**Background**

Builders of relay control panels use plug-in relays with eleven round pins and three changeover poles. They need an 11-pin relay socket board: an open circuit board that brings each relay pin out to its own screw terminal, so that a relay can be changed without touching the wiring. We make small electromechanical assemblies. Our press dies make straight bends only, and the assembly bench can't form metal after fitting.

**Goals**

- Make 20,000 a year.
- Accept the relay in one orientation only.
- Let a hand push the relay in and pull it out with 15 to 80 N.
- Take bare wire up to 12 AWG (2.05 mm) or lugs up to 8 mm wide for a No. 6 screw.
- Keep every screw reachable with the relay in place.

**Constraints**

- Relay: pins 2.36 x 10 mm, evenly spaced on a 19.05 mm circle; centre post 8 x 15 mm, with its key between pins 11 and 1; case 35 mm square.
- Mounting: snap track for boards 69.85 ±0.25 mm wide and 1.6 mm thick, using at most 85 mm of track. Some panels have two No. 8 screws on insulating spacers instead, 65.1 mm apart, on a line along the track direction through the relay's axis.
- Electrical: 250 V, 60 Hz, 10 A continuous per path, with at least 2.5 mm between paths through air and over surfaces. The panel has a 10 A fuse.
- Loads: 1 N m tightening torque and 100 N screwdriver push on any terminal; 60 N pull on a wire; 80 N on the relay, pushed home or rocked out by its case.
- Environment: dry, locked cabinet, isolated before service.

**Design reasoning**

**What the relay and the panel fix**

The relay fixes the middle of the board and the track fixes its width. The free choices are where eleven terminals go, how the pins are gripped, and how hand forces reach the board without overloading the solder.

The worst loads are 80 N on the relay, 1 N m and 100 N at a screw, and 60 N on a wire about 12 mm above the board.

**Eleven terminals in 85 mm of track**

An 8 mm lug plus a barrier leads to a pitch of 11.11 mm. One row of eleven would be 11 x 11.11 + 2.4 = 125 mm long, which is too much. I split them into six in front and five behind. The six-way strip is 69 mm long and the board 73 mm.

The contacts count anticlockwise from above. With 9, 10, 11, 1, 2, 3 in front and 8, 7, 6, 5, 4 behind, every track runs straight to its terminal and none cross.

The rows stand 24.8 mm in front of the relay's axis and 23.2 mm behind it. The relay's case reaches 17.5 mm, so the nearest screw heads, 7 mm across, clear it by 2.2 mm. The rear row can't come much closer, because its barriers pass the round receptacle with about 0.8 mm to spare.

**A stack of heights**

The post is 15 mm long, so the receptacle's face is 15.3 mm above the board. The case overhangs the inner ends of the barriers, so these stop at 15 mm.

A screw head clamped on 12 AWG wire should stay below the barrier tops. The terminal's collar is at 10.8 mm, and 10.8 + 2.05 + 2.0 gives 14.85 mm.

**Gripping a pin with straight bends**

A belled sleeve would guide the pin well, but our dies can't form it. Each contact is instead a folded band with three flat leaves, a tongue on the outer side and two wings. Their lips bend outward by 30 degrees, and those of the wings have crowned corners.

At rest a 1.94 mm circle fits between the leaves, and the 2.36 mm pin spreads them. I estimate 3 N per leaf. Eleven pins with three leaves each, at a friction of 0.3 to 0.6, then need 30 to 60 N to slide, and somewhat more on entry while the leaves spread.

The contact is tinned phosphor bronze, 0.4 mm thick. Its back is 3 mm wide, or 1.2 mm². Over 10 mm that is about 1 milliohm, or 0.1 W at 10 A.

A tail dropped straight from the back would stand on a 24.9 mm circle. With tracks 4 mm wide, numbers 2 and 3 would then pass 2.0 mm apart, under the 2.5 mm limit. The tail therefore steps out to a 30 mm circle, which leaves 2.9 mm.

**A receptacle that takes the hand forces**

The contacts enter from below. The chambers can then hold a band 5.4 mm wide while the mouths on top stay 4.7 mm wide. Walls between chambers are 0.8 mm at their thinnest.

The bore is 8.2 mm at the face, and a 2.5 mm keyway admits the relay one way only. A groove in the outer wall shows the key's direction.

Ten feet and four bosses carry the push into the board. The pins' friction goes into the contacts' soldered tails, at about 7 N each for an 80 N pull. Four pegs, heat-staked under the board, take the rocking of the post. At worst 80 N acts at a corner of the case, 24.7 mm off the axis, which makes 2.0 N m. The body then pivots on its far feet, and the nearest peg takes about 57 N, or 13 MPa on 4.4 mm². The peg pattern fits the board one way only.

The material is PBT with 30% glass, flame-retardant. A thermoset would stand more heat but can't be staked.

**Terminals that spare their solder**

A stamped plate with a nut below would put plastic in the clamp, where it creeps. I use a headed brass terminal instead. The wire lies between screw head and metal collar, and a knurled shank pressed hot into the strip takes the torque. At 1 N m the 5.7 mm shank loads its seat with about 6 MPa in shear.

The threaded hole is blind, so solder can't enter it. The thread is 7.6 mm deep and the screw 6.35 mm long, so the head always stops first. Three turns open the clamp by 2.38 mm, enough for 12 AWG, and leave 3.97 mm of thread engaged.

The screws are heat-treated steel with a yield of at least 640 MPa. Tightening to 1 N m pulls a screw with about 1,430 N, or 240 MPa on 5.9 mm², which alone is close to yield for brass. About half the torque also twists the screw, with some 125 MPa in shear. Together that makes √(240² + 3 x 125²) = 320 MPa, half the steel's yield. The terminal's brass thread has 4.3 mm engaged over 12 AWG wire and sees about 60 MPa in shear, even if only half that length carries. The current goes from the wire straight into the collar, so the screw needn't conduct well.

The strips stand on their barriers' ends, 17.5 mm apart overall. A 60 N wire pull tips a strip about its outer feet with 60 x 11.8 / 8.75 = 81 N. Even on one 2.4 mm pin that is 18 MPa. A 0.5 mm gap under the bays lets out flux vapour and wash water.

**The board and its copper**

The board is FR4, 1.6 mm thick to suit the track. It carries 2 oz copper, not drawn here, in tracks about 4 mm wide on the underside, 0.28 mm² each. The longest, for pins 3 and 9, are 26 mm: 1.6 milliohm, or 0.16 W at 10 A, each. The panel's fuse protects the paths, so the board has none.

**How each piece is made**

- **Receptacle and strips:** injection moulding. The receptacle parts at its body's lower edge, with mouths drawn from above and chambers, bore and pegs from below. The strips are cored out from below to leave 2 mm walls and a 3.5 mm deck. Small pits in their front faces need a side core.
- **Contacts:** at 220,000 a year they justify a progressive die that finishes every bend before cut-off. Inside bend radii are 1.6 mm along the strip's grain and 0.8 mm across it.
- **Terminals:** also 220,000 a year, cold-headed from brass wire, knurled, drilled, tapped, then tinned over nickel.
- **Board:** etched, drilled, plated and routed from panels.
- **Bought:** eleven slotted binding-head screws, No. 6-32 x 1/4 in, nickel-plated steel, heat-treated to a yield of at least 640 MPa.

**Order of assembly**

1. Lay the receptacle on a gauge plug and push in eleven contacts from below. The plug's pins centre them.
2. Press the heated terminals into both strips.
3. Set the receptacle on the board and stake its pegs.
4. Set both strips on the board.
5. Wave solder all 22 joints with the staked heads shielded from the solder, draw the plug and wash.
6. Run in the screws, then test continuity, insulation and grip.

**Check against the brief**

- **Relay fit, one orientation:** met. The post ends 0.3 mm above the board.
- **15 to 80 N in and out:** to be tested; estimated at 30 to 60 N, somewhat more on entry.
- **Wire and lugs:** met. The opening is 2.38 mm, and the barriers are 8.9 mm apart at the deck and wider above it.
- **Screws reachable:** met, with 2.2 mm beside the case. A larger relay case would cover the rear screws.
- **Track:** width met at 69.85 mm, if routed within ±0.25 mm, and thickness at 1.6 mm; length met at 73 mm. The front strip leaves only 1.4 mm of board for the track's lip, so the grip is to be tested. If the lip needs more, the front strip must move inward.
- **Two-screw mounting:** hole positions met; the 100 N push is to be tested on this mounting. Both 4.76 mm holes lie on the relay's centreline, so a 100 N push on a front screw twists the board with 2.5 N m. The board's stress and sag at the spacers must be worked out before release; if they're too high, it needs rests under both rows. The track is the better mount.
- **2.5 mm between paths:** met. Tracks 2 and 3 are about 2.9 mm apart. From lip to lip over a wall between mouths is at least 2.8 mm.
- **10 A continuous:** temperature rise to be tested. With three poles loaded I expect about 2.5 W in all.
- **1 N m torque:** met by calculation, 320 MPa from pull and twist together in a steel screw that yields at 640 MPa or more. The strip's seat sees 6 MPa in shear, where its plastic stands about 50 MPa. The screws are still to be tested at 1 N m before release.
- **100 N on a screw:** met in the track. The collar's flat seating ring is 3.1 mm², so the deck sees 32 MPa even without the knurl's help, against a strength of about 100 MPa.
- **60 N on a wire:** met by calculation, 18 MPa in the pin and 81 / (π x 2.4 x 1.6) = 7 MPa in its solder joint. Even soft brass yields only at about 100 MPa, and solder shears at about 25 MPa under a short pull.
- **80 N on the relay:** met by calculation for the pegs' shanks, 13 MPa in the worst peg with the pull at a corner of the case; the plastic bears about 100 MPa as moulded. The staked heads are weaker and still to be pull-tested at 57 N. Pushed home in the track, the board bends by about 1 mm.
- **Cabinet use:** met, but the live screws are open to touch, and the locked cabinet is the only guard.

design.py (build123d, millimetres) builds the pieces and their assembly, and ends with product, the parts list, where each made piece names the folder of its shop programs. Its other words: bodies: what moves as one, the first standing still; joins: how the copies of a body hold; joints: a tree, each at 0 in the pose drawn; holds_by: the pair that keeps a setting, or hand, or load; stops: copies that meet at the end of a range; order: each copy with the way it comes from, and how far; show: about six seconds of the product at work; stands: false if it is held, hung or bolted down; mounted: what a wall, door or bench holds; set: formed after fitting; comes_out: pulls right out; part_of: the larger machine; carries: the load of its use; yearly: how many are made in a year; spec: the ratings, loads, sizes and flows of such a product; tools: tool points with their payload.

FILE: design.py
"""11-pin relay socket board with two barrier strips, 10 A, 250 V."""
from math import cos, radians, sin, tan

from build123d import *


DRAFT = 0.5
ON_BASE = (Align.CENTER, Align.CENTER, Align.MIN)

# Board; its front and rear edges fit 2.75 in snap track. All other heights count from its top face.
BOARD_L, BOARD_W, BOARD_T = 73, 69.85, 1.6
MOUNT_D, MOUNT_PITCH = 4.76, 65.1
POST_HOLE = 6.8                          # clears a screw in the relay's post
TAIL_CIRCLE, TAIL_SLOT = 30, (2.6, 1)    # plated slots for the flat tails
LEAD_HOLE = 2.8
LEAD_OUT = 1.8                           # solder ends below the board
BOARD_TOP = LEAD_OUT + BOARD_T

# Barrier strips
PITCH = 11.11
FRONT_Y, REAR_Y = -24.8, 23.2
FRONT_WAYS, REAR_WAYS = (9, 10, 11, 1, 2, 3), (8, 7, 6, 5, 4)    # relay pins, from the left
DECK_W, DECK_H = 12.7, 9
BARRIER_W, BARRIER_H, BARRIER_FOOT, BARRIER_TIP, BARRIER_R = 17.5, 15, 2.38, 1.4, 0.6
PIT_D, PIT_DEPTH, PIT_Z = 1.2, 0.6, 5
WALL, DECK_T, POCKET_R = 2, 3.5, 1       # each bay is cored out from below
VENT_W, VENT_H = 13.2, 0.5               # gap between the barriers' feet for flux vapour and wash water

# Terminal
COLLAR_D, COLLAR_H, EDGE_R = 6.8, 1.8, 0.2
SHANK_D, SEAT_D, SEAT_CHAMFER = 5.7, 5.68, 0.2    # shank and its seat in the deck
KNURL_D, KNURL_PITCH = 6, 0.8            # pressed in hot, so that the seat flows into the teeth; drawn plain
LEAD_D, CONE_Z = 2.4, (0.2, 2.2)         # tinned solder pin and the cone above it
TAP_DRILL, DRILL_DEPTH, TAP_DEPTH, DRILL_POINT = 2.7, 8.9, 7.6, 118
SEAT_Z = DECK_H + COLLAR_H               # a head clamped on 12 AWG wire stays below the barriers

# Slotted binding-head screw, No. 6-32 UNC x 1/4 in, ASME B18.6.3
THREAD_D, THREAD_PITCH = 3.5, 0.794
SCREW_L = 6.35
HEAD_D, HEAD_SIDE, HEAD_H, SLOT_W, SLOT_DEPTH = 7, 1.4, 2, 1.2, 1.1
SLOT_ANGLES = (70, 90, 0, 130, 25, 75, 105, 120, 50, 140, 10)
OPEN_TURNS = 3                           # admits 12 AWG wire

# Receptacle for the 11-pin round relay base: pins 2.36 on a 19.05 circle, keyed post 8 x 15
PINS, PIN_D, PIN_CIRCLE = 11, 2.36, 19.05
BORE_D, KEY_W, KEY_REACH, KEY_ANGLE = 8.2, 2.5, 5.5, -90
PIN_1_ANGLE = KEY_ANGLE + 180 / PINS
BODY_D, BODY_Z, RIM_R = 29, 2.2, 0.4
FACE_Z = 15.3                            # the seated relay's case clears the barriers, and its post the board
GROOVE_D, GROOVE_DEPTH = 3.1, 1.4
RING_D, RING_DEPTH = 11.4, 0.15
CAVITY_D, CAVITY_X = 4.5, -0.1           # round inner end, from the pin's axis with x outward
CAVITY_W, CAVITY_REACH, CAVITY_R = 4.7, 2.7, 0.2
CHAMBER_W, CHAMBER_REACH, CHAMBER_R, CHAMBER_Z = 6.7, 3.3, 1.4, 10.5    # the contact enters from below
NOTCH_W, NOTCH_REACH, NOTCH_H = 3.3, 3.9, 1.4                            # clears the tail's step
FOOT_D, FOOT_CIRCLE = 1.8, 25.6          # stand-offs pass the push on the relay into the board
PEG_D, PEG_HOLE, PEG_BOSS_D = 2.4, 2.6, 3.2       # heat-staked pegs take the rocking and twist of the relay
PEG_CIRCLE, PEG_WEBS = 12.4, (-4, -1, 1, 4)       # under these webs, counted from the key
PEG_L, STAKE_D, STAKE_H = 5.3, 4.2, 1.2           # length as moulded, and the head formed from it

# Contact, about its pin's axis with x outward: a tongue and two wings lean in from a folded band
STOCK, SPINE_W, BACK_X = 0.4, 3, 2.7
BEND_R = 4 * STOCK                       # bends along the grain of the strip
MID_R = BEND_R + STOCK / 2
CORNER_R = 2 * STOCK                     # bends across the grain
CORNER_ANGLE, CORNER_FLAT, WING_ANGLE = 100, 0.45, 118    # two bends turn the band from its back to a wing
BAND_Z, ROOT_Z, ROOT_R = (3.9, 7.4), 7.9, 0.5     # band and the roots of the leaves
GRIP = PIN_D - 0.42                      # circle between the leaves at rest; each presses the pin with about 3 N
FLARE_ANGLE, TAPER_Z = 30, 11.5
TONGUE_W, TONGUE_LEAN, TONGUE_LIP = 1.8, 25, 1
WING_W, WING_LEAN, WING_LIP = 2.5, 5.5, 0.55
WING_MID, WING_HEEL = 0.15, 1            # middle of the wing and end of the band, toward the seam
CROWN_R = 1.2
STEP_ANGLE, TIP_W, TIP_CHAMFER = 65, 2.2, 0.5     # the tail's shoulders stand on the board
TAIL_X = (TAIL_CIRCLE - PIN_CIRCLE) / 2
CORNER = (Vector(BACK_X - CORNER_R, SPINE_W / 2)          # centre of the second bend, with x square to the wing
          + Vector(0, CORNER_FLAT).rotate(Axis.Z, CORNER_ANGLE)).rotate(Axis.Z, -WING_ANGLE)


def slant(step, angle):
    """Straight length between two opposite bends that set the strip over by step."""
    return (step - 2 * MID_R * (1 - cos(radians(angle)))) / sin(radians(angle))


# Straight lengths from below, each with the bend toward the pin that follows it
STEP_L = slant(TAIL_X - BACK_X - STOCK / 2, STEP_ANGLE)
STEP_H = 2 * MID_R * sin(radians(STEP_ANGLE)) + STEP_L * cos(radians(STEP_ANGLE))
SPINE = [(BOARD_TOP, STEP_ANGLE), (STEP_L, -STEP_ANGLE), (ROOT_Z - STEP_H, TONGUE_LEAN),
         (slant(BACK_X - GRIP / 2, TONGUE_LEAN), -TONGUE_LEAN - FLARE_ANGLE), (TONGUE_LIP, 0)]
WING = [(ROOT_Z - BAND_Z[0], WING_LEAN),
        (slant(CORNER.X + CORNER_R - GRIP / 2, WING_LEAN), -WING_LEAN - FLARE_ANGLE), (WING_LIP, 0)]

CONTACT_PLACES = PolarLocations(PIN_CIRCLE / 2, PINS, PIN_1_ANGLE).locations
TAIL_PLACES = PolarLocations(TAIL_CIRCLE / 2, PINS, PIN_1_ANGLE).locations
PEG_POINTS = [Vector(PEG_CIRCLE / 2, 0).rotate(Axis.Z, KEY_ANGLE + web * 360 / PINS) for web in PEG_WEBS]
TERMINAL_POINTS = {way: ((i - (len(ways) - 1) / 2) * PITCH, y)
                   for ways, y in ((FRONT_WAYS, FRONT_Y), (REAR_WAYS, REAR_Y)) for i, way in enumerate(ways)}


def make_board():
    with BuildPart() as board:
        with BuildSketch():
            Rectangle(BOARD_L, BOARD_W)
            Circle(POST_HOLE / 2, mode=Mode.SUBTRACT)
            with GridLocations(MOUNT_PITCH, 0, 2, 1):
                Circle(MOUNT_D / 2, mode=Mode.SUBTRACT)
            with Locations(*PEG_POINTS):
                Circle(PEG_HOLE / 2, mode=Mode.SUBTRACT)
            with Locations(*TAIL_PLACES):
                SlotOverall(*TAIL_SLOT, rotation=90, mode=Mode.SUBTRACT)
            with Locations(*TERMINAL_POINTS.values()):
                Circle(LEAD_HOLE / 2, mode=Mode.SUBTRACT)
        extrude(amount=BOARD_T)
    return board.part


def barrier_strip(bays):
    narrowing = 2 * tan(radians(DRAFT))
    with BuildPart() as barrier:
        for z, thickness in ((0, BARRIER_FOOT), (DECK_H, BARRIER_FOOT - narrowing * DECK_H), (BARRIER_H, BARRIER_TIP)):
            with BuildSketch(Plane.XY.offset(z)):
                RectangleRounded(thickness, BARRIER_W - narrowing * z, BARRIER_R)
        loft(ruled=True)
        fillet(barrier.edges().group_by(Axis.Z)[-1], 0.9 * BARRIER_R)
    with BuildPart() as strip:
        with BuildSketch():
            Rectangle(bays * PITCH, DECK_W)
        extrude(amount=DECK_H, taper=DRAFT)
        with GridLocations(PITCH, 0, bays + 1, 1):
            add(barrier.part)
        with BuildSketch():                                      # pockets
            with GridLocations(PITCH, 0, bays, 1):
                RectangleRounded(PITCH - WALL, DECK_W - 2 * WALL, POCKET_R)
        extrude(amount=DECK_H - DECK_T, taper=DRAFT, mode=Mode.SUBTRACT)
        fillet(strip.edges(Select.LAST).group_by(Axis.Z)[-1], POCKET_R / 2)
        Box((bays + 1) * PITCH, VENT_W, VENT_H, align=ON_BASE, mode=Mode.SUBTRACT)
        with Locations((0, 0, DECK_H)), GridLocations(PITCH, 0, bays, 1):    # seats of the terminals
            CounterSinkHole(SEAT_D / 2, SEAT_D / 2 + SEAT_CHAMFER, counter_sink_angle=90)
        with BuildSketch(Plane.XZ.offset(DECK_W / 2)):           # pits in the front face
            with Locations((0, PIT_Z)), GridLocations(PITCH, 0, bays, 1):
                Circle(PIT_D / 2)
        extrude(amount=-PIT_DEPTH, mode=Mode.SUBTRACT)
    return strip.part


def make_front_strip():
    return barrier_strip(len(FRONT_WAYS))


def make_rear_strip():
    return barrier_strip(len(REAR_WAYS))


def make_terminal():
    drilled_z, tapped_z = SEAT_Z - DRILL_DEPTH, SEAT_Z - TAP_DEPTH
    with BuildPart() as terminal:
        with BuildSketch(Plane.XZ) as section:
            Polygon((0, -BOARD_TOP), (LEAD_D / 2, -BOARD_TOP), (LEAD_D / 2, CONE_Z[0]), (SHANK_D / 2, CONE_Z[1]),
                    (SHANK_D / 2, DECK_H), (COLLAR_D / 2, DECK_H), (COLLAR_D / 2, SEAT_Z), (0, SEAT_Z), align=None)
            corners = section.vertices().group_by(Axis.X)
            fillet([*corners[-1], corners[1].sort_by(Axis.Y)[0]], EDGE_R)
            Polygon((0, drilled_z - TAP_DRILL / 2 / tan(radians(DRILL_POINT / 2))), (TAP_DRILL / 2, drilled_z),
                    (TAP_DRILL / 2, tapped_z), (THREAD_D / 2, tapped_z), (THREAD_D / 2, SEAT_Z), (0, SEAT_Z),
                    align=None, mode=Mode.SUBTRACT)
        revolve(axis=Axis.Z)
    return terminal.part


def make_screw():
    with BuildPart() as screw:
        with BuildSketch(Plane.XZ):
            with BuildLine():
                Polyline((0, HEAD_H), (0, -SCREW_L), (THREAD_D / 2, -SCREW_L), (THREAD_D / 2, 0),
                         (HEAD_D / 2, 0), (HEAD_D / 2, HEAD_SIDE))
                TangentArc((0, HEAD_H), (HEAD_D / 2, HEAD_SIDE), tangent=(1, 0))
            make_face()
        revolve(axis=Axis.Z)
        with Locations((0, 0, HEAD_H - SLOT_DEPTH)):
            Box(2 * HEAD_D, SLOT_W, SLOT_DEPTH, align=ON_BASE, mode=Mode.SUBTRACT)
    return screw.part


def d_section(width, reach, radius):
    with BuildSketch() as section:
        with BuildLine():
            nose = CenterArc((CAVITY_X, 0), CAVITY_D / 2, 0, 180, mode=Mode.PRIVATE)
            side = PointArcTangentLine((reach, width / 2), nose, Side.RIGHT)
            TangentArc(side @ 1, nose @ 1, tangent=side % 1)
            mirror(about=Plane.XZ)
            Line((reach, width / 2), (reach, -width / 2))
        make_face()
        fillet(section.vertices().group_by(Axis.X)[-1], radius)
    return section.sketch


def make_receptacle(staked=True):
    mouth, chamber = d_section(CAVITY_W, CAVITY_REACH, CAVITY_R), d_section(CHAMBER_W, CHAMBER_REACH, CHAMBER_R)
    with BuildPart() as cavity:
        extrude(Pos(Z=FACE_Z) * mouth, FACE_Z - CHAMBER_Z, dir=(0, 0, -1), taper=DRAFT)
        extrude(Pos(Z=BODY_Z) * chamber, CHAMBER_Z - BODY_Z, dir=(0, 0, 1), taper=DRAFT)
        with Locations((NOTCH_REACH / 2, 0, BODY_Z)):
            Box(NOTCH_REACH, NOTCH_W, NOTCH_H, align=ON_BASE)
    with BuildPart() as body:
        with BuildSketch(Plane.XY.offset(BODY_Z)):
            Circle(BODY_D / 2)
            with PolarLocations((BODY_D + GROOVE_D) / 2 - GROOVE_DEPTH, 1, KEY_ANGLE):    # groove in line with the key
                Circle(GROOVE_D / 2, mode=Mode.SUBTRACT)
            fillet(vertices().sort_by(Axis.Y)[:2], 2 * RIM_R)
        extrude(amount=FACE_Z - BODY_Z, taper=2 * DRAFT)
        fillet(body.edges().group_by(Axis.Z)[-1], RIM_R)
        with BuildSketch(Plane.XY.offset(BODY_Z)):               # stand-offs
            with PolarLocations(FOOT_CIRCLE / 2, PINS - 1, KEY_ANGLE + 360 / PINS, 360 - 360 / PINS):
                Circle(FOOT_D / 2)
            with Locations(*PEG_POINTS):
                Circle(PEG_BOSS_D / 2)
        extrude(amount=-BODY_Z, taper=DRAFT)
        with BuildSketch(), Locations(*PEG_POINTS):              # pegs
            Circle(PEG_D / 2)
        extrude(amount=-(BOARD_T if staked else PEG_L), taper=DRAFT)
        if staked:
            with BuildSketch(Plane.XY.offset(-BOARD_T)), Locations(*PEG_POINTS):
                Circle(STAKE_D / 2)
            extrude(amount=-STAKE_H)
            fillet(body.edges().group_by(Axis.Z)[0], STAKE_H / 2)
        with BuildSketch(Plane.XY.offset(FACE_Z)):               # bore and keyway
            Circle(BORE_D / 2)
            with PolarLocations(KEY_REACH / 2, 1, KEY_ANGLE):
                RectangleRounded(KEY_REACH, KEY_W, RIM_R)
        extrude(amount=BODY_Z - FACE_Z, taper=-DRAFT, mode=Mode.SUBTRACT)
        with BuildSketch(Plane.XY.offset(FACE_Z)):               # shallow ring round the bore
            Circle(RING_D / 2)
        extrude(amount=-RING_DEPTH, mode=Mode.SUBTRACT)
        with Locations(*CONTACT_PLACES):
            add(cavity.part, mode=Mode.SUBTRACT)
    return body.part


def strip_path(start, steps):
    point, way = Vector(start), Vector(0, 1)
    with BuildLine() as path:
        for length, angle in steps:
            edge = Line(point, point + way * length)
            if angle:
                edge = JernArc(edge @ 1, way, MID_R, angle)
            point, way = edge @ 1, edge % 1
    return path.wire()


def make_contact():
    spine = strip_path((TAIL_X, -BOARD_TOP), SPINE)
    leaf = strip_path((CORNER.X + CORNER_R + STOCK / 2, BAND_Z[0]), WING)
    lip = Plane(((leaf @ 1).X, WING_MID, (leaf @ 1).Y), x_dir=(0, 1, 0), z_dir=Vector(1, 0, 0).rotate(Axis.Y, FLARE_ANGLE))
    seam = WING_MID + WING_W / 2
    with BuildPart() as wing:
        with BuildSketch(Plane.XZ):
            trace(leaf.edges(), line_width=STOCK)
        extrude(amount=WING_W, both=True)
        with BuildSketch(Plane.YZ) as outline:
            Polygon((CORNER.Y, BAND_Z[0]), (WING_HEEL, BAND_Z[0]), (WING_HEEL, BAND_Z[1]),
                    (seam, TAPER_Z), (seam, FACE_Z), (seam - WING_W, FACE_Z), (seam - WING_W, TAPER_Z),
                    (CORNER.Y + ROOT_R, BAND_Z[1]), (CORNER.Y, BAND_Z[1]), align=None)
            fillet(outline.vertices().group_by(Axis.X)[1], ROOT_R)
        extrude(amount=CAVITY_D, mode=Mode.INTERSECT)
        with BuildSketch(lip):                                   # crown
            Rectangle(2 * WING_W, 2 * CROWN_R)
            RectangleRounded(WING_W, WING_W, CROWN_R, align=(Align.CENTER, Align.MAX), mode=Mode.SUBTRACT)
        extrude(amount=2 * STOCK, both=True, mode=Mode.SUBTRACT)
        with BuildSketch(Plane.XY.offset(BAND_Z[0])):            # corner of the band
            with BuildLine():
                turn = CenterArc(CORNER, CORNER_R + STOCK / 2, 0, CORNER_ANGLE - WING_ANGLE)
                flat = Line(turn @ 1, turn @ 1 + (turn % 1) * CORNER_FLAT)
                JernArc(flat @ 1, flat % 1, CORNER_R + STOCK / 2, -CORNER_ANGLE)
            trace(line_width=STOCK)
        extrude(amount=BAND_Z[1] - BAND_Z[0], dir=(0, 0, 1))
    left = wing.part.rotate(Axis.Z, WING_ANGLE)
    with BuildPart() as contact:
        with BuildSketch(Plane.XZ):                              # tail, back and tongue
            trace(spine.edges(), line_width=STOCK)
        extrude(amount=SPINE_W, both=True)
        with BuildSketch(Plane.YZ):
            Polygon((0, -BOARD_TOP), (TIP_W / 2 - TIP_CHAMFER, -BOARD_TOP), (TIP_W / 2, TIP_CHAMFER - BOARD_TOP),
                    (TIP_W / 2, 0), (SPINE_W / 2, 0), (SPINE_W / 2, BAND_Z[1]), (TONGUE_W / 2, TAPER_Z),
                    (TONGUE_W / 2, FACE_Z), (0, FACE_Z), align=None)
            mirror(about=Plane.YZ)
        extrude(amount=TAIL_X + STOCK, mode=Mode.INTERSECT)
        add([left, left.mirror(Plane.XZ)])
    return contact.part


if __name__ == "__main__":
    board, receptacle, contact = make_board(), make_receptacle(), make_contact()
    front_strip, rear_strip, terminal, screw = make_front_strip(), make_rear_strip(), make_terminal(), make_screw()
    assembly = Compound(children=[
        Location((0, 0, LEAD_OUT)) * board,  # Board-1
        Location((0, 0, BOARD_TOP)) * receptacle,  # Receptacle-1
        *[Location((0, 0, BOARD_TOP)) * place * contact for place in CONTACT_PLACES],  # Contact
        Location((0, FRONT_Y, BOARD_TOP)) * front_strip,  # Front strip-1
        Location((0, REAR_Y, BOARD_TOP)) * rear_strip,  # Rear strip-1
        *[Location((x, y, BOARD_TOP)) * terminal for x, y in TERMINAL_POINTS.values()],  # Terminal
        *[Location((x, y, BOARD_TOP + SEAT_Z), angle) * screw
          for (x, y), angle in zip(TERMINAL_POINTS.values(), SLOT_ANGLES)],  # Screw
    ])

COPIES = range(1, PINS + 1)
STRIPS = {"Front strip": COPIES[:len(FRONT_WAYS)], "Rear strip": COPIES[len(FRONT_WAYS):]}
UP = [0, 0, 1]
product = {
    "name": "11-pin relay socket board",
    "yearly": 20000,
    "part_of": "relay control panel",
    "pieces": {
        "Board": {"folder": "board", "material": "FR4", "finish": "#3f9a86 plastic"},
        "Receptacle": {"folder": "receptacle", "material": "PBT-GF30 V0", "finish": "black plastic", "set": True},
        "Contact": {"folder": "contact", "material": "phosphor bronze", "finish": "tin"},    # C51000 in spring temper
        "Front strip": {"folder": "front_strip", "material": "PBT-GF30 V0", "finish": "black plastic"},
        "Rear strip": {"folder": "rear_strip", "material": "PBT-GF30 V0", "finish": "black plastic"},
        "Terminal": {"folder": "terminal", "material": "brass C260", "finish": "tin"},
        "Screw": {"bought": "slotted binding-head screw 6-32 x 1/4 in, ASME B18.6.3, 640 MPa yield", "material": "steel",
                  "finish": "nickel", "grams": 0.9,
                  "threads": [{"male": True, "d": THREAD_D, "pitch": THREAD_PITCH, "from": [0, 0, 0], "to": [0, 0, -SCREW_L]}]},
    },
    "bodies": {"socket": ["Board-1"], **{f"screw {n}": [f"Screw-{n}"] for n in COPIES}},
    "joins": [
        ["Receptacle-1", "Board-1", "stake"],
        *[[f"Terminal-{n}", f"{strip}-1", "press"] for strip, copies in STRIPS.items() for n in copies],
        *[[f"{piece}-{n}", "Board-1", "solder"] for piece in ("Contact", "Terminal") for n in COPIES],
    ],
    "joints": [{"name": f"clamp {n}", "type": "screw", "on": "socket", "moves": f"screw {n}",
                "at": [x, y, BOARD_TOP + SEAT_Z], "axis": UP, "pitch": THREAD_PITCH,
                "range": [0, 360 * SCREW_L / THREAD_PITCH], "comes_out": True,
                "holds_by": [f"Screw-{n}", f"Terminal-{n}"]}
               for n, (x, y) in zip(COPIES, TERMINAL_POINTS.values())],
    "stops": [{"joint": f"clamp {n}", "at": 0, "between": [f"Screw-{n}", f"Terminal-{n}"]} for n in COPIES],
    "order": [
        {"group": "Receptacle", "steps": [                      # on a gauge plug, which centres the contacts until soldered
            {"put": ["Receptacle-1"]},
            {"put": [f"Contact-{n}" for n in COPIES], "from": [0, 0, -1], "travel": 25}]},
        *[{"group": strip, "steps": [
            {"put": [f"{strip}-1"]},
            {"put": [f"Terminal-{n}" for n in copies], "from": UP, "travel": 25}]} for strip, copies in STRIPS.items()],
        {"put": ["Board-1"]},
        *[{"put": [f"@{group}"], "from": UP, "travel": 25} for group in ("Receptacle", *STRIPS)],
        {"put": [f"Screw-{n}" for n in COPIES], "from": UP, "travel": 15},    # after soldering and washing
    ],
    "show": [{"move": {f"clamp {n}": angle for n in copies}, "seconds": 1.5}
             for angle in (360 * OPEN_TURNS, 0) for copies in STRIPS.values()],
    "stands": False, "mounted": ["Board-1"],                    # in snap track, or on two insulating spacers
    "carries": [{"on": ["Receptacle-1"], "newtons": 80}],       # a relay pushed home
    # Open and unfused: the panel's enclosure guards it, and the fault rating assumes the panel's 10 A fuse.
    "spec": {"volts": 250, "amps": 10, "hz": 60, "ka": 1, "watts_lost": 2.5, "ip": 0, "grams": 71,
             "size": [BOARD_L, BOARD_W, BOARD_TOP + BARRIER_H],
             "mates": [["Receptacle-1", "relay socket 11", [0, 0, BOARD_TOP + FACE_Z], UP],
                       ["Board-1", f"holes {MOUNT_PITCH}"], ["Board-1", "snap track 2.75 in"]],
             "loads": [{"joint": "clamp 1", "newton_metres": 1},                    # tightening torque
                       {"on": "Screw-1", "newtons": 100, "way": [0, 0, -1]},        # push of the screwdriver
                       {"on": "Receptacle-1", "newtons": 80, "way": UP},            # a relay rocked out
                       {"on": "Terminal-1", "newtons": 60, "way": [0, -1, 0]}],     # pull on a 12 AWG wire
             "swap": {"pull": UP, "grip": "Board-1", "live": False, "tools": True}},    # out of the track, wires off
}
